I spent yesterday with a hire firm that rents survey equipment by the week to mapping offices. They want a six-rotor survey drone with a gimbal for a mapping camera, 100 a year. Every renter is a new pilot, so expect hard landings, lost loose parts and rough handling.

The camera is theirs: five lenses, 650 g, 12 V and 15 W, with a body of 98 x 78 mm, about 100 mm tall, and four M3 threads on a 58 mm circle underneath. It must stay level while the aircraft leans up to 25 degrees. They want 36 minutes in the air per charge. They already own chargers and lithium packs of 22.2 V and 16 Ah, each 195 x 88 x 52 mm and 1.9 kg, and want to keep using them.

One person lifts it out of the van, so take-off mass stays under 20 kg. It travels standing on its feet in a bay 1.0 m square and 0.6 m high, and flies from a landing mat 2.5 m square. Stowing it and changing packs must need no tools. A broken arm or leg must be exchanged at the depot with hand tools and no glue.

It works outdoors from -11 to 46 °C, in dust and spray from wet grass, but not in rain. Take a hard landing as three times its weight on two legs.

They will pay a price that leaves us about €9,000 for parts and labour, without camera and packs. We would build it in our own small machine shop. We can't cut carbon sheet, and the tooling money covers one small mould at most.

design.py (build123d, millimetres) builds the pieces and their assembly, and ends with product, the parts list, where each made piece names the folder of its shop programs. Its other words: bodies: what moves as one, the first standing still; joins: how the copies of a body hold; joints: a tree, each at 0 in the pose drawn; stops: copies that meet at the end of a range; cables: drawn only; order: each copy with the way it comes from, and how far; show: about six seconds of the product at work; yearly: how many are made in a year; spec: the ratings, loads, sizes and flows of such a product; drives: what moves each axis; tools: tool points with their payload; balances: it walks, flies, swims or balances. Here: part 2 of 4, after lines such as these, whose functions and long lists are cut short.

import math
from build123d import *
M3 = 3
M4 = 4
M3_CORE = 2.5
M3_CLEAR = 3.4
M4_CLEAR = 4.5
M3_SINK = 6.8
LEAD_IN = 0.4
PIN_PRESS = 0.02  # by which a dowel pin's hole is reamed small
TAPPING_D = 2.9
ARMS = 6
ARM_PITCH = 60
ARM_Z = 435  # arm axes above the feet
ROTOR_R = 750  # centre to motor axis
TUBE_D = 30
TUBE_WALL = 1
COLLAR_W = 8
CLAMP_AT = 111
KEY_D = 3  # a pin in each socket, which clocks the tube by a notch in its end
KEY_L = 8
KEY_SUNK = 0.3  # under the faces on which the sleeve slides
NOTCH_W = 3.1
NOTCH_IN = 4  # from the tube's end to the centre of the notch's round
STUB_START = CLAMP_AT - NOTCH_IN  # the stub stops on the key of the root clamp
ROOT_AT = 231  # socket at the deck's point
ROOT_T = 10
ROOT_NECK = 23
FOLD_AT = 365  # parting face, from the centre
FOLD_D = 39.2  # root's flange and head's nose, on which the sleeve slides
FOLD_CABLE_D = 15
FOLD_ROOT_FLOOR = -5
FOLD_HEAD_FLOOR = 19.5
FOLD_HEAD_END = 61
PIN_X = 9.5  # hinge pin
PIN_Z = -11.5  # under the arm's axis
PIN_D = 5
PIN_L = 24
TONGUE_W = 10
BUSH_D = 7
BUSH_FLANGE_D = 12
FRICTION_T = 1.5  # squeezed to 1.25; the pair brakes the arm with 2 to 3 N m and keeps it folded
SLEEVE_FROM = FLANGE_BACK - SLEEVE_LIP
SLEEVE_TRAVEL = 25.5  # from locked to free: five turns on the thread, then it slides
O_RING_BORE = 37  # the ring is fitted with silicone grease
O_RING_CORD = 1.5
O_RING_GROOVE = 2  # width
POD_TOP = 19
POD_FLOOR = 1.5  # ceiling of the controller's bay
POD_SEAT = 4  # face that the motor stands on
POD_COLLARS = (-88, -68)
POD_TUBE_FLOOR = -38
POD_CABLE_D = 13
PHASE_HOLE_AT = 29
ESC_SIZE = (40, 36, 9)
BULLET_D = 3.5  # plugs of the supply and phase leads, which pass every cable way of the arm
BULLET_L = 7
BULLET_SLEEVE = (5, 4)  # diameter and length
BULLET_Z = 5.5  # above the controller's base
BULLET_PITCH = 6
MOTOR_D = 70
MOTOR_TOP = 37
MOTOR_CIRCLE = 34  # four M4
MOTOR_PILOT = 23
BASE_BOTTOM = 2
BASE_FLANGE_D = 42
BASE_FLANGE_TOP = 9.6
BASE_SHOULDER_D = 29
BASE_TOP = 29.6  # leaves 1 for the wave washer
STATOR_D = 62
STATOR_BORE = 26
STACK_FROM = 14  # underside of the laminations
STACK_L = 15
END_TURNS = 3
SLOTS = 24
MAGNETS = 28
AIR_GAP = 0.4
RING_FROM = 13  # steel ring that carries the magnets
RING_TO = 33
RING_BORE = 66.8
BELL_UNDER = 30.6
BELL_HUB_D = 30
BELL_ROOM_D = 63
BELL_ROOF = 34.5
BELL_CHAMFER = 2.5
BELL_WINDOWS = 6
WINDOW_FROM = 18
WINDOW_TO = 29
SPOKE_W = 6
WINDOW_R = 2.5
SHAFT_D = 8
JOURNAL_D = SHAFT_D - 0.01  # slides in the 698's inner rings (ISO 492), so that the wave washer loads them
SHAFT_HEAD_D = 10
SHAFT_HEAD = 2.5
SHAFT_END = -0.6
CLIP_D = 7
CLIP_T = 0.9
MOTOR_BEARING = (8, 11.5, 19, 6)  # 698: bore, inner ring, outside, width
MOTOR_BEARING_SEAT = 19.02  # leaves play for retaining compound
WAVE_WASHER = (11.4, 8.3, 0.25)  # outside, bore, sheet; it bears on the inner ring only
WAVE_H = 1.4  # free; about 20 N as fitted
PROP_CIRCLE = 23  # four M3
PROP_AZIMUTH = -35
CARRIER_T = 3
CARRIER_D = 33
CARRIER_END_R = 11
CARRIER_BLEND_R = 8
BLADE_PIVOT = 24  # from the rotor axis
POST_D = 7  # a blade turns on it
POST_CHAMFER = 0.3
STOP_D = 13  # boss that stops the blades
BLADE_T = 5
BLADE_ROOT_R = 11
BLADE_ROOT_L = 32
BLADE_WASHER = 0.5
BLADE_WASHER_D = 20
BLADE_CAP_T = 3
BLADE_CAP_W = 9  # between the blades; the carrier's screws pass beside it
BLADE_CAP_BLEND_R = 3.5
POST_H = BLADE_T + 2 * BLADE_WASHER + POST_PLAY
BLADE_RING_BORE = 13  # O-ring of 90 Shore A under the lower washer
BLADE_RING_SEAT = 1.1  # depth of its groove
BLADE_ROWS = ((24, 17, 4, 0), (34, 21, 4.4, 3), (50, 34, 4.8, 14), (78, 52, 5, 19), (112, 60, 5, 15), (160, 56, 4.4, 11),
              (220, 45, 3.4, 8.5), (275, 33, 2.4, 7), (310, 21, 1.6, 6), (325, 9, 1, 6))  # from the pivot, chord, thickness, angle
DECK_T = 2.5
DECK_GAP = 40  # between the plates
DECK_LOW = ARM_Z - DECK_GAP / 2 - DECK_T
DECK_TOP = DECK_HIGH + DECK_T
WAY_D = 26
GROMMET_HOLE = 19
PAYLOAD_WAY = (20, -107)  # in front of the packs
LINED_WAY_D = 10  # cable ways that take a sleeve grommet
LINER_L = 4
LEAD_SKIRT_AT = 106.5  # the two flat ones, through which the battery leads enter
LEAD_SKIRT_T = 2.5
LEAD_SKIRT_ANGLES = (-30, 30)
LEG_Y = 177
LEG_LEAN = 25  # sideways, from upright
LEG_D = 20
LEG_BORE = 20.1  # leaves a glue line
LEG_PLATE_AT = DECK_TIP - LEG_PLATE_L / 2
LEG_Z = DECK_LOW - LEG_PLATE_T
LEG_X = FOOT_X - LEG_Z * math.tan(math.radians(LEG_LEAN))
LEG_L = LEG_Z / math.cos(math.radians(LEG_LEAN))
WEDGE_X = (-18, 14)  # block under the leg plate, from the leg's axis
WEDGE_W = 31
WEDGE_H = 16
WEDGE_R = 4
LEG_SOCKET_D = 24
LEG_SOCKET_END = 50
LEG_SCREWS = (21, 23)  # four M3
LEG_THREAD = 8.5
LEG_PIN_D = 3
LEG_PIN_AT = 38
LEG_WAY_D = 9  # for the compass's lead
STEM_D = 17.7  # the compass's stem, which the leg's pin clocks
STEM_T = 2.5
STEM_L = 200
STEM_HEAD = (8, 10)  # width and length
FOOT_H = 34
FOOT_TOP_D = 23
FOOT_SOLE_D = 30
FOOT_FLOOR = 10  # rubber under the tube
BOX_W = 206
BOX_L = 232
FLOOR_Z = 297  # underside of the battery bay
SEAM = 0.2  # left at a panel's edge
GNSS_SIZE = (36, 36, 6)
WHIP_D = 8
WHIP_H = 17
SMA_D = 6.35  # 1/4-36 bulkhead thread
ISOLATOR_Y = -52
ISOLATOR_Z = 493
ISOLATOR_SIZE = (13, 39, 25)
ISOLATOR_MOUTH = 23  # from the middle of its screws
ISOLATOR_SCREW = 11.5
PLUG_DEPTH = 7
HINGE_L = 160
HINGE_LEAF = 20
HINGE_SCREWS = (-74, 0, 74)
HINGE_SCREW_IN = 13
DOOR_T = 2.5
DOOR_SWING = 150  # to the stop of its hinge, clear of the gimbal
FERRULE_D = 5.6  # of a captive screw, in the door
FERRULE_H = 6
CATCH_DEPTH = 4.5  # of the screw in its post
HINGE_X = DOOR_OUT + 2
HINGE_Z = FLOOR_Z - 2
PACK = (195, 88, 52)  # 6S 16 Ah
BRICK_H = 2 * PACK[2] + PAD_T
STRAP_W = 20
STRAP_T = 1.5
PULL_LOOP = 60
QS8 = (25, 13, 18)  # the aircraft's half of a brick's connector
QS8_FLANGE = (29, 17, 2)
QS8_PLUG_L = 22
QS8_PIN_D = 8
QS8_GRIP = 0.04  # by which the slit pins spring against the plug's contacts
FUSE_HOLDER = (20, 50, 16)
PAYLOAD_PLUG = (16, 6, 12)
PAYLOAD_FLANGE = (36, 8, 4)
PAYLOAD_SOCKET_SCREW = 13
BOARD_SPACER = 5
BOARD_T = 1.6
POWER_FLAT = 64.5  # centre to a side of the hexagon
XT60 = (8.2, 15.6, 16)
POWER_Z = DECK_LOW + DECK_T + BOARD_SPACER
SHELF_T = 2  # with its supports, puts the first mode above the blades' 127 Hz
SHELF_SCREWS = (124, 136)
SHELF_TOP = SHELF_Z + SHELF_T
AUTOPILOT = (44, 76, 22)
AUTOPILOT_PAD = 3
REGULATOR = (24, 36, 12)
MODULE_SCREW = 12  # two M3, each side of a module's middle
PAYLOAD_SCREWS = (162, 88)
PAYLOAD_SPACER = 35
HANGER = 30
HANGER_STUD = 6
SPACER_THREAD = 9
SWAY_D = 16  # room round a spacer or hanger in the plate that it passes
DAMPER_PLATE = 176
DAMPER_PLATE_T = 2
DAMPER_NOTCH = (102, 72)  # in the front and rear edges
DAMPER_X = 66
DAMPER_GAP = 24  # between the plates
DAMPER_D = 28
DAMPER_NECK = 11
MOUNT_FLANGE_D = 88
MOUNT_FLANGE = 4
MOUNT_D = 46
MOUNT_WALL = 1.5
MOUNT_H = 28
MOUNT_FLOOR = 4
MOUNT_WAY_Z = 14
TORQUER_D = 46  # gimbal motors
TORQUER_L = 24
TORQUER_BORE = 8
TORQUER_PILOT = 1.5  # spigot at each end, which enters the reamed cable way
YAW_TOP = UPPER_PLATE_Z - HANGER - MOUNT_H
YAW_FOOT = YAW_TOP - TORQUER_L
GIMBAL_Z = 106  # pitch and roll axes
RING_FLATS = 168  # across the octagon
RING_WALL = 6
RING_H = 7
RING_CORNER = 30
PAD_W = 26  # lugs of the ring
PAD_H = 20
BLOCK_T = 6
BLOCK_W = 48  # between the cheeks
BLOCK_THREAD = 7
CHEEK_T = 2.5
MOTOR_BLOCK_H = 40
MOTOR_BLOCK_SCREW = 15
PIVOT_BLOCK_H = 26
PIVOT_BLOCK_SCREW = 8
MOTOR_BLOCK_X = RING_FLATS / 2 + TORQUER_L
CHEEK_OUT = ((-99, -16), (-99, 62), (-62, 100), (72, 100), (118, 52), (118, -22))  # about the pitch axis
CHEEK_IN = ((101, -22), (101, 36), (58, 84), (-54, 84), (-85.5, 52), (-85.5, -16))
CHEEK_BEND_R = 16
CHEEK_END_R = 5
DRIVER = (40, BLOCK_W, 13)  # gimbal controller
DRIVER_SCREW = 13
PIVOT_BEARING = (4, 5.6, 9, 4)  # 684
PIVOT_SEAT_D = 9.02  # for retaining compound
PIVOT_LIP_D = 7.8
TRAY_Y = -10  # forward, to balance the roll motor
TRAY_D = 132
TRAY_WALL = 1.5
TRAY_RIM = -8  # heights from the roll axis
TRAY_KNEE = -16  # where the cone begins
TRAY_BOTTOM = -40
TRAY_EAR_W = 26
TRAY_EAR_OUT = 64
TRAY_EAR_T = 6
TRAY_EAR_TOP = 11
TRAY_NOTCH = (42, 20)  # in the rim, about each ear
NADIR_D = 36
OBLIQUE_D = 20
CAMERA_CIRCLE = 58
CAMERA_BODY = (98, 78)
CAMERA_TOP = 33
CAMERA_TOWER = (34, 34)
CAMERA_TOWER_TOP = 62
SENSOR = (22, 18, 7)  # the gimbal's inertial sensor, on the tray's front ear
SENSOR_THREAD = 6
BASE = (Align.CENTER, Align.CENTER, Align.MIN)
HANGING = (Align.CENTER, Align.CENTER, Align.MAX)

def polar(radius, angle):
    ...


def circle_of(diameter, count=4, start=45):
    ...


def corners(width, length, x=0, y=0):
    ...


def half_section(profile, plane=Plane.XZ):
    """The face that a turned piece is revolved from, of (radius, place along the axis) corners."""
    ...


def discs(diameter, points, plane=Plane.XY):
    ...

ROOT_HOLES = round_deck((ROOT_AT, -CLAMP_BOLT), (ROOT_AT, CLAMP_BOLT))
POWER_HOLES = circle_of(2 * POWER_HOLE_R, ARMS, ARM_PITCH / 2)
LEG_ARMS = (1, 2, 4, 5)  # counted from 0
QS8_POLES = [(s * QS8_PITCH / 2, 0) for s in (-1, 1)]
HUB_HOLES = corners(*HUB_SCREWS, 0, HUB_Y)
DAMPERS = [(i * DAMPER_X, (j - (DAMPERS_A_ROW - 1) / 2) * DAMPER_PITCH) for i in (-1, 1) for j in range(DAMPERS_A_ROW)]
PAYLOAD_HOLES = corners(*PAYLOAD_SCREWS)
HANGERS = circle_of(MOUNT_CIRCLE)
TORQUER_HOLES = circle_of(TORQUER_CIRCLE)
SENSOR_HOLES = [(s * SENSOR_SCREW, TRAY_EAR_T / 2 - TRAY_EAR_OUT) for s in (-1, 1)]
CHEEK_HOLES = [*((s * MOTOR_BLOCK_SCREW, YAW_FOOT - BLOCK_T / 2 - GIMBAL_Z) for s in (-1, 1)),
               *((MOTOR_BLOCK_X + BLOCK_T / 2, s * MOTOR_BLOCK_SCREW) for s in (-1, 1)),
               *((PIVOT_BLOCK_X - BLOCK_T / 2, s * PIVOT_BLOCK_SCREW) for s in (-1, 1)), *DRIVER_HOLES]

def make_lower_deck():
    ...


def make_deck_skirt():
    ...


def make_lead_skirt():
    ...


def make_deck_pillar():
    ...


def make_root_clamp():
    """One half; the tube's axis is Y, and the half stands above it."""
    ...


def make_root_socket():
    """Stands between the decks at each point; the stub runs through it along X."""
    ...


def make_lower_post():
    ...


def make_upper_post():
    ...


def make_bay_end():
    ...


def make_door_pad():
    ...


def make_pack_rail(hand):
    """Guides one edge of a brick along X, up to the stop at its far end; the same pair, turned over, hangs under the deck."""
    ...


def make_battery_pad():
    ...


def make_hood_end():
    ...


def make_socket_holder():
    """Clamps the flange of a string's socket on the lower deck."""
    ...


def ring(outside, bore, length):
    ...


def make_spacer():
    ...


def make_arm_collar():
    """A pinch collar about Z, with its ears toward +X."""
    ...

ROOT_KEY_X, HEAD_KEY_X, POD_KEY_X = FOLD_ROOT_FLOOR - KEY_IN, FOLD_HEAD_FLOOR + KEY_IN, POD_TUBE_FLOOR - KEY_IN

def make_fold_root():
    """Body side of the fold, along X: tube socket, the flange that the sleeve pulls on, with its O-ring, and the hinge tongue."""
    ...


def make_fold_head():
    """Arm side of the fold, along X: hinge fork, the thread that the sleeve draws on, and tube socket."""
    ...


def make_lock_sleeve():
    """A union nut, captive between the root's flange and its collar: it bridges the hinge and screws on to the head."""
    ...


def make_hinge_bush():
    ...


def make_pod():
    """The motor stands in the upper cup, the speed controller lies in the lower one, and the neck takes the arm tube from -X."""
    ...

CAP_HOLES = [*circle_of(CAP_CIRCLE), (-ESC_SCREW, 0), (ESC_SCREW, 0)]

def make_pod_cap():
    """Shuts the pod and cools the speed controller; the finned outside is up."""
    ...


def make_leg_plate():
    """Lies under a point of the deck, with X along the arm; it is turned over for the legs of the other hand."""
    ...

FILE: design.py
def make_leg_socket():
    """Z is the leg's axis; the slanted top lies against the leg plate, and the foot is toward +X."""
    deck = Plane.XY.rotated((0, LEG_LEAN, 0))
    with BuildPart() as socket:
        with BuildSketch(Plane.XY.offset(-WEDGE_H)):
            with Locations((sum(WEDGE_X) / 2, 0)):
                RectangleRounded(WEDGE_X[1] - WEDGE_X[0], WEDGE_W, WEDGE_R)
        extrude(amount=2 * WEDGE_H)
        split(bisect_by=deck, keep=Keep.BOTTOM)
        with BuildSketch(Plane.XY.offset(-LEG_SOCKET_END)):
            Circle(LEG_SOCKET_D / 2)
            Circle(LEG_BORE / 2, mode=Mode.SUBTRACT)
        extrude(amount=LEG_SOCKET_END - WEDGE_H)
        chamfer(socket.faces().sort_by(Axis.Z)[0].edges(), LEAD_IN)
        extrude(discs(LEG_PIN_D - PIN_PRESS, [(0, -LEG_PIN_AT)], Plane.XZ), LEG_SOCKET_D, both=True, mode=Mode.SUBTRACT)
        extrude(discs(LEG_WAY_D, [(0, 0)]), WEDGE_H, both=True, mode=Mode.SUBTRACT)
        extrude(discs(M3, corners(*LEG_SCREWS), deck), -LEG_THREAD, mode=Mode.SUBTRACT)
        extrude(discs(M3_CORE, corners(*LEG_SCREWS), deck), -LEG_THREAD - 1.6, mode=Mode.SUBTRACT)
    return socket.part


def make_compass_stem():
    """A strip across the leg tube's bore, about the leg's pin, with a head at either end."""
    width, length = STEM_HEAD
    with BuildPart() as stem:
        for across, top, height in ((STEM_T, 0, STEM_L), (width, length / 2, length), (width, length - STEM_L, length)):
            with BuildSketch(Plane.XY.offset(top)):
                Circle(STEM_D / 2)
                Rectangle(across, STEM_D, mode=Mode.INTERSECT)
            extrude(amount=-height)
        extrude(discs(LEG_PIN_D + SEAM, [(0, 0)], Plane.XZ), STEM_D, both=True, mode=Mode.SUBTRACT)
    return stem.part


FOOT_FLARE = [(FOOT_TOP_D / 2, FOOT_H), (FOOT_TOP_D / 2 + 0.6, FOOT_H / 2), (FOOT_SOLE_D / 2, 0), (FOOT_SOLE_D / 2 + 1.7, -FOOT_FLOOR)]


def make_foot():
    """Z is the leg's axis, from the middle of the slanted sole."""
    with BuildPart() as foot:
        revolve(half_section([(0, FOOT_H), *FOOT_FLARE, (0, -FOOT_FLOOR)]), Axis.Z)
        split(bisect_by=Plane.XY.rotated((0, LEG_LEAN, 0)), keep=Keep.TOP)
        extrude(discs(LEG_BORE, [(0, 0)], Plane.XY.offset(FOOT_FLOOR)), FOOT_H, mode=Mode.SUBTRACT)
    return foot.part


# ======== Motor and propeller

SEAT_R, SEAT_L = MOTOR_BEARING_SEAT / 2, MOTOR_BEARING[3]
BASE_OUTSIDE = [(MOTOR_PILOT / 2 - 0.35, BASE_BOTTOM), (MOTOR_PILOT / 2 - 0.05, BASE_BOTTOM + 0.3), (MOTOR_PILOT / 2 - 0.05, POD_SEAT),
                (BASE_FLANGE_D / 2, POD_SEAT),
                (BASE_FLANGE_D / 2, BASE_FLANGE_TOP), (BASE_SHOULDER_D / 2, BASE_FLANGE_TOP), (BASE_SHOULDER_D / 2, STACK_FROM),
                (STATOR_BORE / 2 - 0.03, STACK_FROM),
                (STATOR_BORE / 2 - 0.03, BASE_TOP - LEAD_IN), (STATOR_BORE / 2 - 0.43, BASE_TOP)]
BASE_INSIDE = [(SEAT_R + 0.3, BASE_TOP), (SEAT_R, BASE_TOP - 0.3), (SEAT_R, BASE_TOP - SEAT_L), (SEAT_R - 1, BASE_TOP - SEAT_L),
               (SEAT_R - 1, BASE_BOTTOM + SEAT_L), (SEAT_R, BASE_BOTTOM + SEAT_L), (SEAT_R, BASE_BOTTOM + 0.3), (SEAT_R + 0.3, BASE_BOTTOM)]


def make_motor_base():
    with BuildPart() as base:
        revolve(half_section(BASE_OUTSIDE + BASE_INSIDE), Axis.Z)
        extrude(discs(M4, circle_of(MOTOR_CIRCLE)), BASE_FLANGE_TOP, mode=Mode.SUBTRACT)
    return base.part


BELL_OUTSIDE = [(RING_BORE / 2 - 0.35, BELL_UNDER), (RING_BORE / 2 - 0.03, BELL_UNDER + 0.3), (RING_BORE / 2 - 0.03, RING_TO), (MOTOR_D / 2, RING_TO),
                (MOTOR_D / 2, MOTOR_TOP - BELL_CHAMFER), (MOTOR_D / 2 - BELL_CHAMFER, MOTOR_TOP)]


def make_motor_bell():
    """With its shaft and magnet ring it is balanced to grade G6.3, by putty inside the rim."""
    with BuildPart() as bell:
        revolve(half_section(BELL_OUTSIDE + [(SHAFT_D / 2, MOTOR_TOP), (SHAFT_D / 2, BELL_UNDER)]), Axis.Z)
        with BuildSketch(Plane.XY.offset(BELL_UNDER)):
            Circle(BELL_ROOM_D / 2)
            Circle(BELL_HUB_D / 2, mode=Mode.SUBTRACT)
        extrude(amount=BELL_ROOF - BELL_UNDER, mode=Mode.SUBTRACT)
        with BuildSketch(Plane.XY.offset(BELL_ROOF)) as windows:
            Circle(WINDOW_TO)
            Circle(WINDOW_FROM, mode=Mode.SUBTRACT)
            with PolarLocations(WINDOW_FROM, BELL_WINDOWS):
                Rectangle(2 * WINDOW_FROM, SPOKE_W, mode=Mode.SUBTRACT)
            fillet(windows.vertices(), WINDOW_R)
        extrude(amount=MOTOR_TOP - BELL_ROOF, mode=Mode.SUBTRACT)
        extrude(discs(M3, circle_of(PROP_CIRCLE)), MOTOR_TOP, mode=Mode.SUBTRACT)
    return bell.part


CLIP_GROOVE = (BASE_BOTTOM - CLIP_T - 0.05, BASE_BOTTOM)
SHAFT_OUTSIDE = [(JOURNAL_D / 2 - LEAD_IN, SHAFT_END), (JOURNAL_D / 2, SHAFT_END + LEAD_IN), (JOURNAL_D / 2, BELL_UNDER - 0.5),
                 (SHAFT_D / 2 + 0.015, BELL_UNDER - 0.1), (SHAFT_D / 2 + 0.015, MOTOR_TOP),
                 (SHAFT_HEAD_D / 2 - 0.03, MOTOR_TOP), (SHAFT_HEAD_D / 2 - 0.03, MOTOR_TOP + SHAFT_HEAD - LEAD_IN),
                 (SHAFT_HEAD_D / 2 - 0.43, MOTOR_TOP + SHAFT_HEAD)]


def make_motor_shaft():
    """The head takes the bell's lift and centres the blade carrier; the groove is for an E-clip DIN 6799 7."""
    with BuildPart() as shaft:
        revolve(half_section([(0, SHAFT_END), *SHAFT_OUTSIDE, (0, MOTOR_TOP + SHAFT_HEAD)]), Axis.Z)
        with BuildSketch(Plane.XY.offset(CLIP_GROOVE[0])):
            Circle(SHAFT_D)
            Circle(CLIP_D / 2, mode=Mode.SUBTRACT)
        extrude(amount=CLIP_GROOVE[1] - CLIP_GROOVE[0], mode=Mode.SUBTRACT)
    return shaft.part


BEARING_SPACER = (11, SHAFT_D + 0.2, BASE_TOP - BASE_BOTTOM - 2 * SEAT_L - 0.1)  # a little short, so that the wave washer loads the balls


def make_bearing_spacer():
    return ring(*BEARING_SPACER)


PIVOTS = [(BLADE_PIVOT, 0), (-BLADE_PIVOT, 0)]


def make_blade_carrier():
    with BuildPart() as carrier:
        with BuildSketch() as outline:
            Circle(CARRIER_D / 2)
            SlotCenterToCenter(2 * BLADE_PIVOT, 2 * CARRIER_END_R)
            fillet([v for v in outline.vertices() if abs(v.X) < CARRIER_D / 2], CARRIER_BLEND_R)
        extrude(amount=CARRIER_T)
        extrude(discs(POST_D, PIVOTS), CARRIER_T + POST_H)
        chamfer(carrier.edges().group_by(Axis.Z)[-1], POST_CHAMFER)
        with BuildSketch(Plane.XY.offset(CARRIER_T)):
            with Locations(*PIVOTS):
                Circle(BLADE_RING_BORE / 2 + O_RING_GROOVE)
                Circle(BLADE_RING_BORE / 2, mode=Mode.SUBTRACT)
        extrude(amount=-BLADE_RING_SEAT, mode=Mode.SUBTRACT)
        extrude(discs(STOP_D, [(0, 0)]), CARRIER_T + POST_H - 1)
        extrude(discs(SHAFT_HEAD_D, [(0, 0)]), CARRIER_T + POST_H, mode=Mode.SUBTRACT)
        extrude(discs(M4, PIVOTS), CARRIER_T + POST_H, mode=Mode.SUBTRACT)
        with Locations(*[(x, y, CARRIER_T) for x, y in circle_of(PROP_CIRCLE)]):
            CounterSinkHole(M3_CLEAR / 2, M3_SINK / 2, counter_sink_angle=90)
    return carrier.part


def make_blade_cap():
    with BuildPart() as cap:
        with BuildSketch() as outline:
            Rectangle(2 * BLADE_PIVOT, BLADE_CAP_W)
            with Locations(*PIVOTS):
                Circle(CARRIER_END_R)
            fillet([v for v in outline.vertices() if abs(abs(v.Y) - BLADE_CAP_W / 2) < 0.01], BLADE_CAP_BLEND_R)
            with Locations(*PIVOTS):
                Circle(M4_CLEAR / 2, mode=Mode.SUBTRACT)
        extrude(amount=BLADE_CAP_T)
    return cap.part


# ======== Gimbal

def damper_plate_outline():
    with BuildSketch() as outline:
        RectangleRounded(DAMPER_PLATE, DAMPER_PLATE, 5)
        with Locations((0, -DAMPER_PLATE / 2), (0, DAMPER_PLATE / 2)):
            SlotOverall(*DAMPER_NOTCH, mode=Mode.SUBTRACT)
        fillet([v for v in outline.vertices() if abs(abs(v.Y) - DAMPER_PLATE / 2) < 0.01 and abs(v.X) < DAMPER_X - 5], 4)
        with Locations(*DAMPERS):
            Circle(DAMPER_NECK / 2, mode=Mode.SUBTRACT)
        Circle(MOUNT_D / 2, mode=Mode.SUBTRACT)
    return outline.sketch


def make_upper_damper_plate():
    with BuildPart() as plate:
        extrude(damper_plate_outline(), DAMPER_PLATE_T)
        extrude(discs(M3_CLEAR, HANGERS), DAMPER_PLATE_T, mode=Mode.SUBTRACT)
        with BuildSketch():
            with Locations(*corners(PAYLOAD_SCREWS[0] + SWAY_D, PAYLOAD_SCREWS[1])):
                SlotCenterToCenter(SWAY_D, SWAY_D)
        extrude(amount=DAMPER_PLATE_T, mode=Mode.SUBTRACT)
    return plate.part


def make_lower_damper_plate():
    with BuildPart() as plate:
        extrude(damper_plate_outline(), DAMPER_PLATE_T)
        extrude(discs(M3_CLEAR, PAYLOAD_HOLES), DAMPER_PLATE_T, mode=Mode.SUBTRACT)
        extrude(discs(SWAY_D, HANGERS), DAMPER_PLATE_T, mode=Mode.SUBTRACT)
    return plate.part


MOUNT_OUTSIDE = [(MOUNT_D / 2 - LEAD_IN, 0), (MOUNT_D / 2, LEAD_IN), (MOUNT_D / 2, MOUNT_H - MOUNT_FLANGE - 3),
                 (MOUNT_D / 2 + 3, MOUNT_H - MOUNT_FLANGE),
                 (MOUNT_FLANGE_D / 2 - 1, MOUNT_H - MOUNT_FLANGE), (MOUNT_FLANGE_D / 2, MOUNT_H - MOUNT_FLANGE + 1), (MOUNT_FLANGE_D / 2, MOUNT_H)]
MOUNT_INSIDE = [(MOUNT_D / 2 - MOUNT_WALL, MOUNT_H), (MOUNT_D / 2 - MOUNT_WALL, MOUNT_FLOOR), (LINED_WAY_D / 2, MOUNT_FLOOR), (LINED_WAY_D / 2, 0)]


def make_yaw_mount():
    with BuildPart() as mount:
        revolve(half_section(MOUNT_OUTSIDE + MOUNT_INSIDE), Axis.Z)
        extrude(discs(M3_CLEAR, TORQUER_HOLES), MOUNT_FLOOR, mode=Mode.SUBTRACT)
        extrude(discs(M3, HANGERS), MOUNT_H, mode=Mode.SUBTRACT)
        extrude(discs(LINED_WAY_D, [(0, MOUNT_WAY_Z)], Plane.YZ), MOUNT_D, mode=Mode.SUBTRACT)
    return mount.part


def make_yoke_cheek():
    with BuildPart() as cheek:
        with BuildSketch() as outline:
            Polygon(*CHEEK_OUT, *CHEEK_IN, align=None)
            fillet([v for v in outline.vertices() if v.Y > 0], CHEEK_BEND_R)
            fillet([v for v in outline.vertices() if v.Y < 0], CHEEK_END_R)
            with Locations(*CHEEK_HOLES):
                Circle(M3_CLEAR / 2, mode=Mode.SUBTRACT)
        extrude(amount=CHEEK_T)
    return cheek.part


def yoke_block(length, screw):
    """A block that spans the cheeks along Y, tapped in both edges."""
    with BuildPart() as block:
        with BuildSketch():
            RectangleRounded(length, BLOCK_W, 1)
        extrude(amount=BLOCK_T)
        for way in (-1, 1):
            edge = Plane.XZ.offset(way * BLOCK_W / 2)
            extrude(discs(M3, [(-screw, BLOCK_T / 2), (screw, BLOCK_T / 2)], edge), -way * BLOCK_THREAD, mode=Mode.SUBTRACT)
            extrude(discs(M3_CORE, [(-screw, BLOCK_T / 2), (screw, BLOCK_T / 2)], edge), -way * (BLOCK_THREAD + 2), mode=Mode.SUBTRACT)
    return block.part


def make_motor_block():
    """One carries the yaw motor, the other the pitch motor."""
    with BuildPart() as block:
        add(yoke_block(MOTOR_BLOCK_H, MOTOR_BLOCK_SCREW))
        extrude(discs(M3_CLEAR, TORQUER_HOLES), BLOCK_T, mode=Mode.SUBTRACT)
        extrude(discs(LINED_WAY_D, [(0, 0)]), BLOCK_T, mode=Mode.SUBTRACT)
    return block.part


def make_pivot_block():
    with BuildPart() as block:
        add(yoke_block(PIVOT_BLOCK_H, PIVOT_BLOCK_SCREW))
        with Locations((0, 0, BLOCK_T)):
            CounterBoreHole(PIVOT_LIP_D / 2, PIVOT_SEAT_D / 2, PIVOT_BEARING[3])
        chamfer(block.faces().sort_by(Axis.Z)[-1].inner_wires()[0].edges(), LEAD_IN)
    return block.part


def make_pitch_ring():
    """About the crossing of the axes: pitch motor at +X, its pivot at -X, roll motor at +Y, its bearing at -Y."""
    out = RING_FLATS / 2
    with BuildPart() as frame:
        with BuildSketch(Plane.XY.offset(-PAD_H / 2)) as band:
            RegularPolygon(out, 8, major_radius=False, rotation=22.5)
            fillet(band.vertices(), RING_CORNER)
            offset(band.sketch, -RING_WALL, mode=Mode.SUBTRACT)
        extrude(amount=RING_H)
        with PolarLocations(out - RING_WALL / 2, 4):
            Box(RING_WALL, PAD_W, PAD_H)
        extrude(discs(M3_CLEAR, TORQUER_HOLES, Plane.YZ), out, both=True, mode=Mode.SUBTRACT)  # those at -X let the key through
        extrude(discs(LINED_WAY_D, [(0, 0)], Plane.YZ), out, mode=Mode.SUBTRACT)
        extrude(discs(M4, [(0, 0)], Plane.YZ), -out, mode=Mode.SUBTRACT)
        extrude(discs(M3_CLEAR, TORQUER_HOLES, Plane.XZ), -out, mode=Mode.SUBTRACT)
        extrude(discs(LINED_WAY_D, [(0, 0)], Plane.XZ), -out, mode=Mode.SUBTRACT)
        extrude(discs(PIVOT_LIP_D, [(0, 0)], Plane.XZ), out, mode=Mode.SUBTRACT)
        extrude(discs(PIVOT_SEAT_D, [(0, 0)], Plane.XZ.offset(out)), -PIVOT_BEARING[3], mode=Mode.SUBTRACT)
        chamfer([e for e in frame.edges().filter_by(GeomType.CIRCLE).group_by(Axis.Y)[0] if abs(e.radius - PIVOT_SEAT_D / 2) < 0.01], LEAD_IN)
    return frame.part


TRAY_FLOOR_R = TRAY_D / 2 - (TRAY_KNEE - TRAY_BOTTOM)
TRAY_EAR_IN = TRAY_EAR_OUT - TRAY_EAR_T
TRAY_LEDGE = TRAY_KNEE - (TRAY_D / 2 - TRAY_EAR_IN) + 2
TRAY_OUTSIDE = [(TRAY_FLOOR_R, TRAY_BOTTOM), (TRAY_D / 2, TRAY_KNEE), (TRAY_D / 2, TRAY_RIM)]
TRAY_INSIDE = [(TRAY_D / 2 - TRAY_WALL, TRAY_RIM), (TRAY_D / 2 - TRAY_WALL, TRAY_KNEE + 2), (TRAY_EAR_IN, TRAY_KNEE + 2), (TRAY_EAR_IN, TRAY_LEDGE),
               (TRAY_FLOOR_R - 0.5, TRAY_BOTTOM + TRAY_WALL), (NADIR_D / 2, TRAY_BOTTOM + TRAY_WALL), (NADIR_D / 2, TRAY_BOTTOM)]
OBLIQUE_AT = ((TRAY_FLOOR_R + TRAY_D / 2) / 2 - 3, (TRAY_BOTTOM + TRAY_KNEE) / 2 - 3)
OBLIQUES = [Rot(0, 0, 90 * k) * Pos(OBLIQUE_AT[0], 0, OBLIQUE_AT[1]) * Rot(0, 135, 0) for k in range(4)]


def make_camera_tray():
    """A dish under the roll axis, with a window for each lens and an ear at either end of that axis."""
    with BuildPart() as tray:
        revolve(half_section(TRAY_OUTSIDE + TRAY_INSIDE), Axis.Z)
        with BuildSketch(Plane.XY.offset(TRAY_KNEE + 2)):
            with Locations((0, -TRAY_EAR_OUT + TRAY_EAR_T / 2), (0, TRAY_EAR_OUT - TRAY_EAR_T / 2)):
                Rectangle(TRAY_EAR_W, TRAY_EAR_T)
        extrude(amount=TRAY_EAR_TOP - TRAY_KNEE - 2)
        with BuildSketch(Plane.XY.offset(TRAY_KNEE + 2)):  # the rim gives way to the motor and the pivot
            with Locations((0, -TRAY_D / 2), (0, TRAY_D / 2)):
                Rectangle(*TRAY_NOTCH)
            Rectangle(TRAY_EAR_W, 2 * TRAY_EAR_OUT, mode=Mode.SUBTRACT)
        extrude(amount=TRAY_EAR_TOP, mode=Mode.SUBTRACT)
        with BuildSketch(Plane.XZ.offset(-TRAY_EAR_OUT)):  # flat for the roll motor's face
            Rectangle(TRAY_D, TRAY_D)
        extrude(amount=-TRAY_EAR_T, mode=Mode.SUBTRACT)
        extrude(discs(M3_CLEAR, TORQUER_HOLES, Plane.XZ), TRAY_D, both=True, mode=Mode.SUBTRACT)  # those at -Y let the key through
        extrude(discs(LINED_WAY_D, [(0, 0)], Plane.XZ), -TRAY_D, mode=Mode.SUBTRACT)
        extrude(discs(M4, [(0, 0)], Plane.XZ), TRAY_D, mode=Mode.SUBTRACT)
        extrude(discs(M3_CLEAR, circle_of(CAMERA_CIRCLE)), TRAY_BOTTOM, mode=Mode.SUBTRACT)
        extrude(discs(M3, SENSOR_HOLES, Plane.XY.offset(TRAY_EAR_TOP)), -SENSOR_THREAD, mode=Mode.SUBTRACT)
        extrude(discs(M3_CORE, SENSOR_HOLES, Plane.XY.offset(TRAY_EAR_TOP)), -SENSOR_THREAD - 1.5, mode=Mode.SUBTRACT)
        with Locations(*OBLIQUES):
            Cylinder(OBLIQUE_D / 2, 8, mode=Mode.SUBTRACT)
    return tray.part


# ======== Bought units

STUB_L = FOLD_AT + FOLD_ROOT_FLOOR - STUB_START
ARM_TUBE_L = ROTOR_R + POD_TUBE_FLOOR - FOLD_AT - FOLD_HEAD_FLOOR
LEG_TUBE_L = LEG_L - WEDGE_H - FOOT_FLOOR


def make_carbon_tube(diameter, length):
    return ring(diameter, diameter - 2 * TUBE_WALL, length)


def make_notched_tube(length):
    """An arm's tube, with a notch for a key in each end; both lie toward +X."""
    with BuildPart() as tube:
        add(make_carbon_tube(TUBE_D, length))
        with BuildSketch(Plane.YZ):
            with Locations((0, 0), (0, length)):
                SlotCenterToCenter(2 * NOTCH_IN, NOTCH_W, rotation=90)
        extrude(amount=TUBE_D, mode=Mode.SUBTRACT)
    return tube.part


def make_leg_tube():
    with BuildPart() as tube:
        add(make_carbon_tube(LEG_D, LEG_TUBE_L))
        extrude(discs(LEG_PIN_D, [(0, LEG_PIN_AT - WEDGE_H)], Plane.XZ), LEG_D, both=True, mode=Mode.SUBTRACT)
    return tube.part


def make_motor_stator():
    with BuildPart() as stator:
        with BuildSketch(Plane.XY.offset(STACK_FROM)):
            Circle(STATOR_D / 2)
            Circle(STATOR_BORE / 2, mode=Mode.SUBTRACT)
            with PolarLocations(STATOR_D / 2, SLOTS, 180 / SLOTS):
                Rectangle(25, 1.2, mode=Mode.SUBTRACT)
        extrude(amount=STACK_L)
        with BuildSketch(Plane.XY.offset(STACK_FROM - END_TURNS)):
            with PolarLocations(24.5, SLOTS):
                Rectangle(10, 3.6)
        extrude(amount=STACK_L + 2 * END_TURNS)
    return stator.part


def make_magnet_ring():
    with BuildPart() as rotor:
        with BuildSketch(Plane.XY.offset(RING_FROM)):
            Circle(MOTOR_D / 2)
            Circle(RING_BORE / 2, mode=Mode.SUBTRACT)
        extrude(amount=RING_TO - RING_FROM)
        with BuildSketch(Plane.XY.offset(STACK_FROM)):
            with PolarLocations(STATOR_D / 2 + AIR_GAP, MAGNETS):
                Rectangle(2.2, 5.6, align=(Align.MIN, Align.CENTER))
        extrude(amount=STACK_L)
    return rotor.part


def airfoil(place, chord, thickness, angle, hand):
    """A section across the blade, with its nose up and toward hand x Y."""
    plane = Plane((place, 0, BLADE_T / 2), x_dir=(0, *polar(1, angle if hand > 0 else 180 - angle)), z_dir=(hand, 0, 0))
    bluntness = 0.45 if angle > 5 else 0
    points = [(chord / 2 * c, thickness / 2 * s * (1 + bluntness * c) + bluntness * thickness * 0.4 * s * s) for c, s in circle_of(2, 12, 0)]
    with BuildSketch(plane) as section:
        with BuildLine():
            Spline(*points, periodic=True)
        make_face()
    return section.sketch


def make_blade(hand):
    """Along +X from its pivot; hand is 1 for a rotor that turns counter-clockwise from above."""
    with BuildPart() as blade:
        with BuildSketch():
            Circle(BLADE_ROOT_R)
            Rectangle(BLADE_ROOT_L, 2 * BLADE_ROOT_R, align=(Align.MIN, Align.CENTER))
            Circle(POST_D / 2 + 0.04, mode=Mode.SUBTRACT)
        extrude(amount=BLADE_T)
        loft([airfoil(*row, hand) for row in BLADE_ROWS])
    return blade.part


def module(size, screws=(), depth=6):
    """A cased unit that stands on z = 0, with tapped holes in its base."""
    with BuildPart() as case:
        with BuildSketch():
            RectangleRounded(size[0], size[1], 3)
        extrude(amount=size[2])
        chamfer(case.faces().sort_by(Axis.Z)[-1].edges(), 1)
        if screws:
            extrude(discs(M3, screws), depth, mode=Mode.SUBTRACT)
    return case.part


MODULE_SCREWS = [(0, -MODULE_SCREW), (0, MODULE_SCREW)]
ESC_SCREWS = CAP_HOLES[4:]
BULLETS = [Pos(s * ESC_SIZE[0] / 2, y * BULLET_PITCH, BULLET_Z) * Rot(0, 90 * s, 0) for s, y in ((-1, -0.5), (-1, 0.5), (1, -1), (1, 0), (1, 1))]


def make_speed_controller():
    """Two sockets for the supply toward -X, three for the phases toward +X."""
    with BuildPart() as esc:
        add(module(ESC_SIZE, ESC_SCREWS))
        with Locations(*BULLETS):
            Cylinder(BULLET_D / 2, BULLET_L, align=HANGING, mode=Mode.SUBTRACT)
    return esc.part


def make_bullet():
    with BuildPart() as bullet:
        Cylinder(BULLET_SLEEVE[0] / 2, BULLET_SLEEVE[1], align=BASE)
        Cylinder(BULLET_D / 2, BULLET_L - 1, align=HANGING)
        chamfer(bullet.edges().sort_by(Axis.Z)[0], LEAD_IN)
    return bullet.part


def make_gimbal_sensor():
    """In the tray's plan, standing on z = 0."""
    with BuildPart() as sensor:
        add(Pos(0, SENSOR[1] / 2 - TRAY_EAR_OUT) * module(SENSOR))
        extrude(discs(M3_CLEAR, SENSOR_HOLES), SENSOR[2], mode=Mode.SUBTRACT)
    return sensor.part


def slab(size):
    with BuildPart() as plain:
        Box(*size, align=BASE)
    return plain.part


def make_autopilot():
    with BuildPart() as unit:
        add(module((*AUTOPILOT[:2], 15)))
        with Locations((0, 0, 15)):
            add(module((38, 38, AUTOPILOT[2] - 15)))
            with Locations((0, -29), (0, 29)):
                with GridLocations(12, 0, 3, 1):
                    Box(10, 4, 8, mode=Mode.SUBTRACT)
    return unit.part


def make_autopilot_pad():
    with BuildPart() as pad:
        with BuildSketch():
            RectangleRounded(AUTOPILOT[0] - 4, AUTOPILOT[1] - 4, 4)
        extrude(amount=AUTOPILOT_PAD)
    return pad.part


def make_pack():
    with BuildPart() as pack:
        Box(*PACK, align=BASE)
        fillet(pack.edges().filter_by(Axis.X), 4)
    return pack.part

def make_strap():
    """Round a brick lengthwise, with a loop to pull it by."""
    with BuildPart() as strap:
        with BuildSketch(Plane.XZ):
            with Locations((PACK[0] / 2 + STRAP_T, 0)):
                RectangleRounded(2 * STRAP_T + 1.6, PULL_LOOP, STRAP_T)
            RectangleRounded(PACK[0] + 2 * STRAP_T, BRICK_H + 2 * STRAP_T, STRAP_T)
            with Locations((PACK[0] / 2 + STRAP_T + 0.4, 0)):
                Rectangle(0.8, PULL_LOOP - 4 * STRAP_T, mode=Mode.SUBTRACT)
            Rectangle(PACK[0], BRICK_H, mode=Mode.SUBTRACT)
        extrude(amount=STRAP_W / 2, both=True)
    return strap.part


def socket_half(size, depth):
    """The shrouded half of a two-pole connector, open toward -Z, with two cut corners as its key."""
    with BuildPart() as body:
        Box(*size, align=BASE)
        extrude(key_outline(size), depth, mode=Mode.SUBTRACT)
    return body.part


def plug_half(size, depth):
    with BuildPart() as body:
        Box(*size, align=HANGING)
        chamfer(body.edges().filter_by(Axis.Z), 1)
        extrude(key_outline(size), depth)
    return body.part


def key_outline(size):
    with BuildSketch() as key:
        Rectangle(size[0] - 2, size[1] - 2)
        chamfer(key.vertices().group_by(Axis.Y)[-1], 2)
    return key.sketch


def make_battery_socket():
    """Shrouded pins. Its mouth is flush with the underside of the deck, and its flange lies on top."""
    with BuildPart() as socket:
        add(socket_half(QS8, PLUG_DEPTH))
        fillet([e for e in socket.edges().filter_by(Axis.Z) if e.length > PLUG_DEPTH + 1], 2)
        with BuildSketch(Plane.XY.offset(DECK_T)):
            RectangleRounded(*QS8_FLANGE[:2], 2)
            Rectangle(QS8[0] - 2, QS8[1] - 2, mode=Mode.SUBTRACT)
        extrude(amount=QS8_FLANGE[2])
        extrude(discs(QS8_PIN_D + QS8_GRIP, QS8_POLES, Plane.XY.offset(PLUG_DEPTH)), 1 - PLUG_DEPTH)
    return socket.part


def make_battery_plug():
    with BuildPart() as plug:
        add(plug_half((*QS8[:2], QS8_PLUG_L), PLUG_DEPTH))
        extrude(discs(QS8_PIN_D, QS8_POLES), PLUG_DEPTH, mode=Mode.SUBTRACT)
    return plug.part


def make_isolator_socket():
    """Its mouth is toward -Z, and its back, at -X, lies on the panel."""
    with BuildPart() as socket:
        add(socket_half((ISOLATOR_SIZE[0], ISOLATOR_SIZE[2], ISOLATOR_SIZE[1]), PLUG_DEPTH))
        back = Plane.YZ.offset(-ISOLATOR_SIZE[0] / 2)
        extrude(discs(M3, [(0, ISOLATOR_MOUTH + s * ISOLATOR_SCREW) for s in (-1, 1)], back), 6, mode=Mode.SUBTRACT)
    return socket.part


def make_payload_socket():
    """Its flange lies under the floor at z = 0, and its mouth is toward -Z."""
    with BuildPart() as socket:
        with BuildSketch():
            RectangleRounded(*PAYLOAD_FLANGE[:2], 2)
            with Locations((-PAYLOAD_SOCKET_SCREW, 0), (PAYLOAD_SOCKET_SCREW, 0)):
                Circle(M3 / 2, mode=Mode.SUBTRACT)
        extrude(amount=-PAYLOAD_FLANGE[2])
        Box(*PAYLOAD_PLUG, align=BASE)
        extrude(Pos(0, 0, -PAYLOAD_FLANGE[2]) * key_outline(PAYLOAD_PLUG), PLUG_DEPTH, mode=Mode.SUBTRACT)
    return socket.part


def make_whip():
    """Stub antenna on a bulkhead socket."""
    with BuildPart() as whip:
        Cylinder(WHIP_D / 2, WHIP_H, align=BASE)
        fillet(whip.edges().sort_by(Axis.Z)[-1], 3)
        with BuildSketch():
            RegularPolygon(5.2, 6)
        extrude(amount=3)
        Cylinder(SMA_D / 2, 8, align=HANGING)
    return whip.part


def make_grommet(hole, plate):
    r = hole / 2
    with BuildPart() as grommet:
        revolve(half_section([(r - 2.5, -2.5), (r - 0.5, -2.5), (r + 0.8, -1), (r + 0.8, 0), (r, 0), (r, plate), (r + 2, plate),
                              (r + 2, plate + 2), (r - 2.5, plate + 2)]), Axis.Z)
    return grommet.part


def make_cable_bush(hole, length):
    """A rubber liner for a cable way, from under its flange."""
    r = hole / 2
    with BuildPart() as bush:
        revolve(half_section([(r - 1, -1), (r + 0.7, -1), (r + 0.7, 0), (r + 0.02, 0), (r + 0.02, length - 0.5), (r - 0.3, length), (r - 1, length)]),
                Axis.Z)
    return bush.part


def make_damper():
    """A hollow ball with a button at each end, about its middle."""
    half, neck = DAMPER_GAP / 2, DAMPER_NECK / 2
    with BuildPart() as damper:
        with BuildSketch(Plane.XZ):
            Ellipse(DAMPER_D / 2, half - 2)
            Rectangle(18, 2 * (half + DAMPER_PLATE_T + 2))
            Ellipse(DAMPER_D / 2 - 3, half - 5, mode=Mode.SUBTRACT)
            with Locations((DAMPER_D / 2 + neck, half), (DAMPER_D / 2 + neck, -half - DAMPER_PLATE_T)):
                Rectangle(DAMPER_D, DAMPER_PLATE_T, align=(Align.CENTER, Align.MIN), mode=Mode.SUBTRACT)
            with Locations((neck - 2, 0)):
                Rectangle(DAMPER_D, 2 * DAMPER_GAP, align=(Align.MAX, Align.CENTER), mode=Mode.SUBTRACT)
        revolve(axis=Axis.Z)
    return damper.part


def torquer_pilot(face, way):
    """The section of a spigot on the face at that height, which stands out that way."""
    r, tip = LINED_WAY_D / 2 - 0.02, face + way * TORQUER_PILOT
    return [(r, face), (r, tip - way * LEAD_IN), (r - LEAD_IN, tip), (TORQUER_BORE / 2, tip)]


def make_torquer_stator():
    """The fixed half of a gimbal motor, from its mounting face."""
    with BuildPart() as stator:
        revolve(half_section([(TORQUER_D / 2 - 1, 0), (TORQUER_D / 2, 1), (TORQUER_D / 2, 6), (20.5, 6), (20.5, 18), (6, 18), (6, 0.8),
                              (TORQUER_BORE / 2, 0.8), *torquer_pilot(0, -1)[::-1]]), Axis.Z)
        extrude(discs(M3, TORQUER_HOLES), 5, mode=Mode.SUBTRACT)
    return stator.part


def make_torquer_rotor():
    with BuildPart() as rotor:
        revolve(half_section([(TORQUER_BORE / 2, 1), (5.97, 1), (5.97, 18.05), (21, 18.05), (21, 6.5), (TORQUER_D / 2, 6.5),
                              (TORQUER_D / 2, TORQUER_L - 1),
                              (TORQUER_D / 2 - 1, TORQUER_L), *torquer_pilot(TORQUER_L, 1)]), Axis.Z)
        extrude(discs(M3, TORQUER_HOLES, Plane.XY.offset(TORQUER_L)), -5, mode=Mode.SUBTRACT)
    return rotor.part


def make_gimbal_driver():
    with BuildPart() as driver:
        Box(*DRIVER)
        fillet(driver.edges().filter_by(Axis.Y), 2)
        for way in (-1, 1):
            extrude(discs(M3, [(-DRIVER_SCREW, 0), (DRIVER_SCREW, 0)], Plane.XZ.offset(way * BLOCK_W / 2)), -way * 7, mode=Mode.SUBTRACT)
    return driver.part


CAMERA_FOOT = TRAY_BOTTOM + TRAY_WALL


def make_camera():
    """Five-lens oblique camera in the tray's frame: one lens looks down, four look out at 45 degrees."""
    with BuildPart() as camera:
        revolve(half_section([(0, CAMERA_FOOT), (35, CAMERA_FOOT), (35, CAMERA_FOOT + 6), (44, TRAY_KNEE - 7), (44, TRAY_KNEE), (0, TRAY_KNEE)]),
                Axis.Z)
        with BuildSketch(Plane.XY.offset(TRAY_KNEE + 3)):
            RectangleRounded(*CAMERA_BODY, 12)
        extrude(amount=CAMERA_TOP - TRAY_KNEE - 3)
        chamfer(camera.faces().sort_by(Axis.Z)[-1].edges(), 5)
        extrude(discs(70, [(0, 0)], Plane.XY.offset(TRAY_KNEE)), 3)
        with BuildSketch(Plane.XY.offset(CAMERA_TOP)):
            with Locations((0, -TRAY_Y)):
                RectangleRounded(CAMERA_TOWER[0] + 6, CAMERA_TOWER[1] + 6, 9)
        extrude(amount=CAMERA_TOWER_TOP - CAMERA_TOP, taper=6)
        chamfer(camera.faces().sort_by(Axis.Z)[-1].edges(), 4)
        with Locations((-35, 14, CAMERA_TOP), (33, -18, CAMERA_TOP)):
            Cylinder(7, 4, align=BASE)
        with Locations(*[lens * Pos(0, 0, -2.5) for lens in OBLIQUES]):
            Cylinder(OBLIQUE_D / 2 - 1, 14, align=HANGING)
            Cylinder(OBLIQUE_D / 2 - 3, 1.5, align=HANGING, mode=Mode.SUBTRACT)
        with Locations((0, 0, CAMERA_FOOT)):
            Cylinder(NADIR_D / 2 - 1, 3, align=HANGING)
            with Locations((0, 0, -3)):
                Cylinder(NADIR_D / 2 - 4, 1.5, align=BASE, mode=Mode.SUBTRACT)
        extrude(discs(M3, circle_of(CAMERA_CIRCLE), Plane.XY.offset(CAMERA_FOOT)), 6, mode=Mode.SUBTRACT)
    return camera.part


def make_hinge_leaf(moving):
    """A leaf of the door's piano hinge, about the pin along X: the fixed one runs toward -Y and has the stop lugs, the moving one runs up."""
    knuckles = [HINGE_L * (k / 5 - 0.4) for k in range(5)]
    with BuildPart() as leaf:
        with BuildSketch(Plane.YZ):
            Circle(2)
            with Locations((-1.5, HINGE_LEAF / 2) if moving else (-HINGE_LEAF / 2, 1.5)):
                Rectangle(*((1, HINGE_LEAF) if moving else (HINGE_LEAF, 1)))
            if not moving:
                Rectangle(2, 5.5, rotation=-DOOR_SWING, align=(Align.CENTER, Align.MIN))
        extrude(amount=HINGE_L / 2, both=True)
        with Locations(*[(x, 0, 0) for x in knuckles[1 - moving::2]]):
            Cylinder(3 if moving else 6, HINGE_L / 5 + 0.2, rotation=(0, 90, 0), mode=Mode.SUBTRACT)
        Cylinder(1.03 if moving else 1, HINGE_L, rotation=(0, 90, 0), mode=Mode.SUBTRACT if moving else Mode.ADD)
        holes = [(x, HINGE_SCREW_IN if moving else -HINGE_SCREW_IN) for x in HINGE_SCREWS]
        extrude(discs(M3_CLEAR, holes, Plane.XZ if moving else Plane.XY), 3, both=True, mode=Mode.SUBTRACT)
    return leaf.part


# ======== Standard parts

def screw(head, diameter, length, key, socket_depth):
    with BuildPart() as bolt:
        revolve(half_section([(0, -length), (diameter * 0.38, -length), (diameter / 2, diameter * 0.12 - length), *head, (0, head[-1][1])]), Axis.Z)
        with BuildSketch(Plane.XY.offset(head[-1][1])):
            RegularPolygon(key / 2, 6, major_radius=False)
        extrude(amount=-socket_depth, mode=Mode.SUBTRACT)
    return bolt.part


def make_button_screw(d, length):
    """ISO 7380"""
    return screw([(d / 2, 0), (0.95 * d, 0), (0.95 * d, 0.083 * d), (0.86 * d, 0.22 * d), (0.42 * d, 0.55 * d)], d, length, {M3: 2, M4: 2.5}[d],
                 0.35 * d)


def make_cap_screw(d, length):
    """ISO 4762"""
    head = {M3: 2.75, M4: 3.5}[d]
    return screw([(d / 2, 0), (head, 0), (head, 0.9 * d), (0.9 * head, d)], d, length, {M3: 2.5, M4: 3}[d], 0.55 * d)


def make_countersunk_screw(length):
    """ISO 10642 M3"""
    return screw([(M3 / 2, -1.86), (3.36, 0)], M3, length, 2, 1.3)


def make_tapping_screw():
    """Pan head 2.2 x 6.5"""
    return screw([(1.1, 0), (2.1, 0), (2.1, 1.06), (1.4, 1.83)], 2.2, 6.5, 1.5, 1)


def make_rail_screw():
    """Pan head 2.9 x 9.5"""
    return screw([(TAPPING_D / 2, 0), (2.75, 0), (2.75, 1.39), (1.8, 2.41)], TAPPING_D, 9.5, 2, 1.3)


def make_ferrule():
    """The fixed half of a floating captive screw, from the door's outside."""
    with BuildPart() as ferrule:
        revolve(half_section([(2.1, SEAM - DOOR_T), (FERRULE_D / 2 + 0.02, SEAM - DOOR_T), (FERRULE_D / 2 + 0.02, 0), (4, 0), (4, FERRULE_H),
                              (2.1, FERRULE_H)]), Axis.Z)
    return ferrule.part


def make_thumb_screw():
    tip = -DOOR_T - CATCH_DEPTH
    with BuildPart() as thumb:
        revolve(half_section([(0, tip), (1.1, tip), (M3 / 2, tip + LEAD_IN), (M3 / 2, FERRULE_H), (6, FERRULE_H), (6, FERRULE_H + 5),
                              (5, FERRULE_H + 6), (0, FERRULE_H + 6)]), Axis.Z)
    return thumb.part


def make_nut(d, flats, height):
    with BuildPart() as nut:
        with BuildSketch():
            RegularPolygon(flats / 2, 6, major_radius=False)
            Circle(d / 2, mode=Mode.SUBTRACT)
        extrude(amount=height)
    return nut.part


def make_hanger():
    """A hexagon spacer with a stud below."""
    with BuildPart() as hanger:
        add(make_nut(M3, 5.5, HANGER))
        with Locations((0, 0, HANGER - SPACER_THREAD)):
            Cylinder(M3 / 2, HANGER - SPACER_THREAD + HANGER_STUD, align=HANGING)
    return hanger.part


def make_wave_washer():
    """Two waves, as it comes; between bell and bearing it is pressed flatter."""
    outside, bore, sheet = WAVE_WASHER
    rise = WAVE_H - sheet
    with BuildPart() as washer:
        with BuildSketch(Plane.XZ):
            with BuildLine():
                under = ThreePointArc((-outside / 2, 0), (0, rise), (outside / 2, 0))
                over = ThreePointArc((-outside / 2, sheet), (0, WAVE_H), (outside / 2, sheet))
                Line(under @ 0, over @ 0)
                Line(under @ 1, over @ 1)
            make_face()
        extrude(amount=outside, both=True)
        add(ring(outside - 0.02, bore, WAVE_H + 1), mode=Mode.INTERSECT)
    return washer.part


def make_lock_nut():
    """ISO 10511 M3"""
    with BuildPart() as nut:
        add(make_nut(M3, 5.5, 2.4))
        revolve(half_section([(M3 / 2, 2.4), (2.6, 2.4), (2.2, 4), (M3 / 2, 4)]), Axis.Z)
    return nut.part


def make_inner_ring(bearing):
    return ring(bearing[1], bearing[0], bearing[3])


def make_outer_ring(bearing):
    _, inner, outside, width = bearing
    shield = outside / 2 - 0.19 * (outside - inner)
    with BuildPart() as outer:
        revolve(half_section([(inner / 2 + 0.02, 0.3), (shield, 0.3), (shield, 0), (outside / 2, 0), (outside / 2, width), (shield, width),
                              (shield, width - 0.3), (inner / 2 + 0.02, width - 0.3)]), Axis.Z)
    return outer.part


def make_e_clip():
    """DIN 6799 7"""
    with BuildPart() as clip:
        with BuildSketch():
            Circle(7)
            Circle(CLIP_D / 2, mode=Mode.SUBTRACT)
            Rectangle(14, 5.8, align=(Align.MIN, Align.CENTER), mode=Mode.SUBTRACT)
        extrude(amount=CLIP_T)
    return clip.part


def make_pin(diameter, length):
    """ISO 2338"""
    with BuildPart() as pin:
        Cylinder(diameter / 2, length, align=BASE)
        chamfer(pin.edges().filter_by(GeomType.CIRCLE), diameter / 10)
    return pin.part


def make_o_ring(bore):
    with BuildPart() as seal:
        Torus((bore + O_RING_CORD) / 2, O_RING_CORD / 2)
    return seal.part


def make_push_button():
    """Lit button for a panel hole of 8, from the panel's outside."""
    with BuildPart() as button:
        revolve(half_section([(0, -14), (3.2, -14), (3.2, -9), (4, -9), (4, 0), (5.5, 0), (5.5, 1.2), (4.5, 2), (3, 2), (3, 3), (0, 3)]), Axis.Z)
        with Locations((-1.5, 0, -14), (1.5, 0, -14)):
            Box(0.6, 2, 4, align=HANGING)
    return button.part


# ======== Places

FLIP, ALONG = Rot(180, 0, 0), Rot(0, 90, 0)  # Z down; Z along +X, with X down
TO_FRONT, TO_REAR, TO_LEFT = Rot(90, 0, 0), Rot(-90, 0, 0), Rot(0, -90, 0)  # Z toward -Y, +Y, -X
UPRIGHT_X = Plane.YZ.location  # a panel's X along Y, its Y up, its Z toward +X
arms = [Pos(0, 0, ARM_Z) * Rot(0, 0, ARM_PITCH * k) for k in range(ARMS)]
folds = [arm * Pos(FOLD_AT, 0, 0) for arm in arms]
pods = [arm * Pos(ROTOR_R, 0, 0) for arm in arms]
rotors = [Pos(pod.position) * Rot(0, 0, PROP_AZIMUTH) for pod in pods]
hubs = [rotor * Pos(0, 0, MOTOR_TOP) for rotor in rotors]
pivots = [hub * Rot(0, 0, turn) * Pos(BLADE_PIVOT, 0, CARRIER_T) for hub in hubs for turn in (0, 180)]
COLLARS_AT = (ROOT_AT + ROOT_T / 2 + ROOT_NECK - 1 - COLLAR_W / 2, FOLD_AT + SLEEVE_FROM - SLEEVE_TRAVEL - COLLAR_W / 2,
              FOLD_AT + FOLD_HEAD_END - 1 - COLLAR_W / 2, *(ROTOR_R + x for x in POD_COLLARS))
collars = [arm * Pos(x, 0, 0) * ALONG for arm in arms for x in COLLARS_AT]
leg_tops = [Pos(math.copysign(LEG_X, arms[k].x_axis.direction.X), math.copysign(LEG_Y, arms[k].x_axis.direction.Y), LEG_Z) for k in LEG_ARMS]
legs = [top * Rot(0, 0, 0 if top.position.X > 0 else 180) * Rot(0, -LEG_LEAN, 0) for top in leg_tops]
leg_plates = [Rot(0, 0, ARM_PITCH * k) * (Pos(LEG_PLATE_AT, 0, LEG_Z) if k % 3 == 1 else Pos(LEG_PLATE_AT, 0, DECK_LOW) * FLIP) for k in LEG_ARMS]
hinge = Pos(HINGE_X, 0, HINGE_Z) * Rot(0, 0, -90)
gimbal = Pos(0, 0, GIMBAL_Z)
tray = gimbal * Pos(0, TRAY_Y, 0)
torquers = [Pos(0, 0, YAW_TOP) * FLIP, gimbal * Pos(MOTOR_BLOCK_X, 0, 0) * TO_LEFT, gimbal * Pos(0, RING_FLATS / 2 - RING_WALL, 0) * TO_FRONT]
pivot_faces = [gimbal * Pos(-RING_FLATS / 2, 0, 0) * TO_LEFT, tray * Pos(0, -TRAY_EAR_OUT, 0) * TO_FRONT]
gimbal_ways = [Pos(0, 0, YAW_FOOT - BLOCK_T), gimbal * Pos(MOTOR_BLOCK_X + BLOCK_T, 0, 0) * TO_LEFT,
               gimbal * Pos(RING_FLATS / 2 - RING_WALL, 0, 0) * ALONG, gimbal * Pos(0, RING_FLATS / 2, 0) * TO_FRONT,
               tray * Pos(0, TRAY_EAR_IN, 0) * TO_REAR, Pos(MOUNT_D / 2, 0, YAW_TOP + MOUNT_WAY_Z) * TO_LEFT]
deck_way, compass_way = (Pos(x, y, DECK_LOW + DECK_T) * FLIP for x, y in (PAYLOAD_WAY, (LEG_X, LEG_Y)))
phase_ways = [pod * Pos(PHASE_HOLE_AT, 0, POD_FLOOR) for pod in pods]
tube_keys = [p for arm, fold, pod in zip(arms, folds, pods)
             for p in (arm * Pos(CLAMP_AT, 0, TUBE_WALL - TUBE_D / 2) * FLIP, fold * Pos(ROOT_KEY_X, 0, KEY_SUNK - FOLD_D / 2),
                       fold * Pos(HEAD_KEY_X, 0, FOLD_D / 2 - KEY_SUNK) * FLIP, pod * Pos(POD_KEY_X, 0, POD_TOP) * FLIP)]
bush_faces = [fold * Pos(PIN_X, s * TONGUE_W / 2, PIN_Z) * Rot(90 * s, 0, 0) for fold in folds for s in (-1, 1)]
lead_skirts = [Rot(0, 0, angle) * Pos(0, 0, DECK_LOW + DECK_T) for angle in LEAD_SKIRT_ANGLES]
skirt_ways = [p * Pos(LEAD_SKIRT_AT - LEAD_SKIRT_T / 2, 0, DECK_GAP / 2) * ALONG for p in lead_skirts]
stem = legs[0] * Pos(0, 0, -LEG_PIN_AT)
sensor = tray * Pos(0, 0, TRAY_EAR_TOP)
payload_socket = Pos(*PAYLOAD_WAY, FLOOR_Z)
isolator = Pos(-(BOX_W + ISOLATOR_SIZE[0]) / 2, ISOLATOR_Y + ISOLATOR_MOUTH, ISOLATOR_Z) * Rot(0, 0, 180) * TO_REAR
outlets = [Rot(0, 0, ARM_PITCH * k) * Pos(POWER_FLAT + 0.5, 0, POWER_Z + BOARD_T + XT60[0] / 2) * ALONG for k in range(ARMS)]


def at(points, z, turn=Location()):
    return [Pos(x, y, z) * turn for x, y in points]


def on_side(holes, z, side, x=BOX_W / 2):
    return [Pos(side * x, y, z + h) * Rot(0, 90 * side, 0) for y, h in holes]


def on_end(holes, z, side, y=BOX_L / 2):
    return [Pos(x, side * y, z + h) * Rot(-90 * side, 0, 0) for x, h in holes]


if __name__ == "__main__":
    m3x4, m3x6, m3x8, m3x10, m3x14 = (make_button_screw(M3, n) for n in (4, 6, 8, 10, 14))
    m4x8, m4x10, rail_screw = make_button_screw(M4, 8), make_button_screw(M4, 10), make_rail_screw()
    pinch_screw, clamp_bolt, pivot_screw = make_cap_screw(M3, 12), make_cap_screw(M3, 50), make_cap_screw(M4, 16)
    sunk_screw, tapping_screw, thumb_screw, ferrule = make_countersunk_screw(8), make_tapping_screw(), make_thumb_screw(), make_ferrule()
    nut3, antenna_nut = make_lock_nut(), make_nut(SMA_D, 8, 2)
    board_spacer, payload_spacer, spacer = make_nut(M3, 5.5, BOARD_SPACER), make_nut(M3, 5.5, PAYLOAD_SPACER), make_spacer()
    pillar, clamp, root_socket = make_deck_pillar(), make_root_clamp(), make_root_socket()
    lower_post, upper_post, bay_end, hood_end = make_lower_post(), make_upper_post(), make_bay_end(), make_hood_end()
    stub, arm_tube, leg_tube = make_notched_tube(STUB_L), make_notched_tube(ARM_TUBE_L), make_leg_tube()
    fold_root, fold_head, sleeve, bush = make_fold_root(), make_fold_head(), make_lock_sleeve(), make_hinge_bush()
    pin, key, o_ring, arm_collar = make_pin(PIN_D, PIN_L), make_pin(KEY_D, KEY_L), make_o_ring(O_RING_BORE), make_arm_collar()
    friction_washer, fold_liner = ring(BUSH_FLANGE_D, BUSH_D, FRICTION_T), make_cable_bush(FOLD_CABLE_D, 9)
    deck_skirt, lead_skirt, grommet = make_deck_skirt(), make_lead_skirt(), make_grommet(GROMMET_HOLE, DECK_T)
    leg_plate, leg_pin, leg_socket, foot = make_leg_plate(), make_pin(LEG_PIN_D, LEG_SOCKET_D), make_leg_socket(), make_foot()
    pod_body, pod_cap, esc, bullet = make_pod(), make_pod_cap(), make_speed_controller(), make_bullet()
    base, stator, magnets, bell, shaft = make_motor_base(), make_motor_stator(), make_magnet_ring(), make_motor_bell(), make_motor_shaft()
    inner, outer, wave_washer, e_clip = make_inner_ring(MOTOR_BEARING), make_outer_ring(MOTOR_BEARING), make_wave_washer(), make_e_clip()
    carrier, blade_cap, ccw_blade, cw_blade = make_blade_carrier(), make_blade_cap(), make_blade(1), make_blade(-1)
    bearing_spacer, blade_washer = make_bearing_spacer(), ring(BLADE_WASHER_D, POST_D + 0.2, BLADE_WASHER)
    blade_ring, battery_pad, door_pad = make_o_ring(BLADE_RING_BORE), make_battery_pad(), make_door_pad()
    right_rail, left_rail = make_pack_rail(1), make_pack_rail(-1)
    pack, strap, holder, fuse = make_pack(), make_strap(), make_socket_holder(), module(FUSE_HOLDER, MODULE_SCREWS)
    battery_socket, battery_plug = make_battery_socket(), make_battery_plug()
    xt60_outlet, xt60_plug = plug_half((*XT60[:2], 11), 6), socket_half(XT60, 6)
    regulator, gnss_antenna, whip = module(REGULATOR, MODULE_SCREWS), module(GNSS_SIZE), make_whip()
    damper, hanger, cheek, motor_block = make_damper(), make_hanger(), make_yoke_cheek(), make_motor_block()
    torquer_stator, torquer_rotor = make_torquer_stator(), make_torquer_rotor()
    small_inner, small_outer = make_inner_ring(PIVOT_BEARING), make_outer_ring(PIVOT_BEARING)
    pod_bush, liner, shelf_grommet = make_cable_bush(POD_CABLE_D, LINER_L), make_cable_bush(LINED_WAY_D, LINER_L), make_grommet(WAY_D, SHELF_T)
    root_feet = [Pos(x, y, LEG_Z if k // 2 in LEG_ARMS else DECK_LOW) * FLIP for k, (x, y) in enumerate(ROOT_HOLES)]
    stud_rows = ((POWER_HOLES, DECK_LOW + DECK_T, DECK_T, BOARD_T), (corners(*SHELF_SCREWS), DECK_TOP, DECK_T, SHELF_T),
                 (HUB_HOLES, SHELF_TOP, SHELF_T, BOARD_T))  # holes, face that the spacers stand on, thickness under and over them
    bearing_levels = (BASE_BOTTOM, BASE_TOP - MOTOR_BEARING[3])
    assembly = Compound(children=[
        Pos(0, 0, DECK_LOW) * make_lower_deck(),  # Lower deck-1
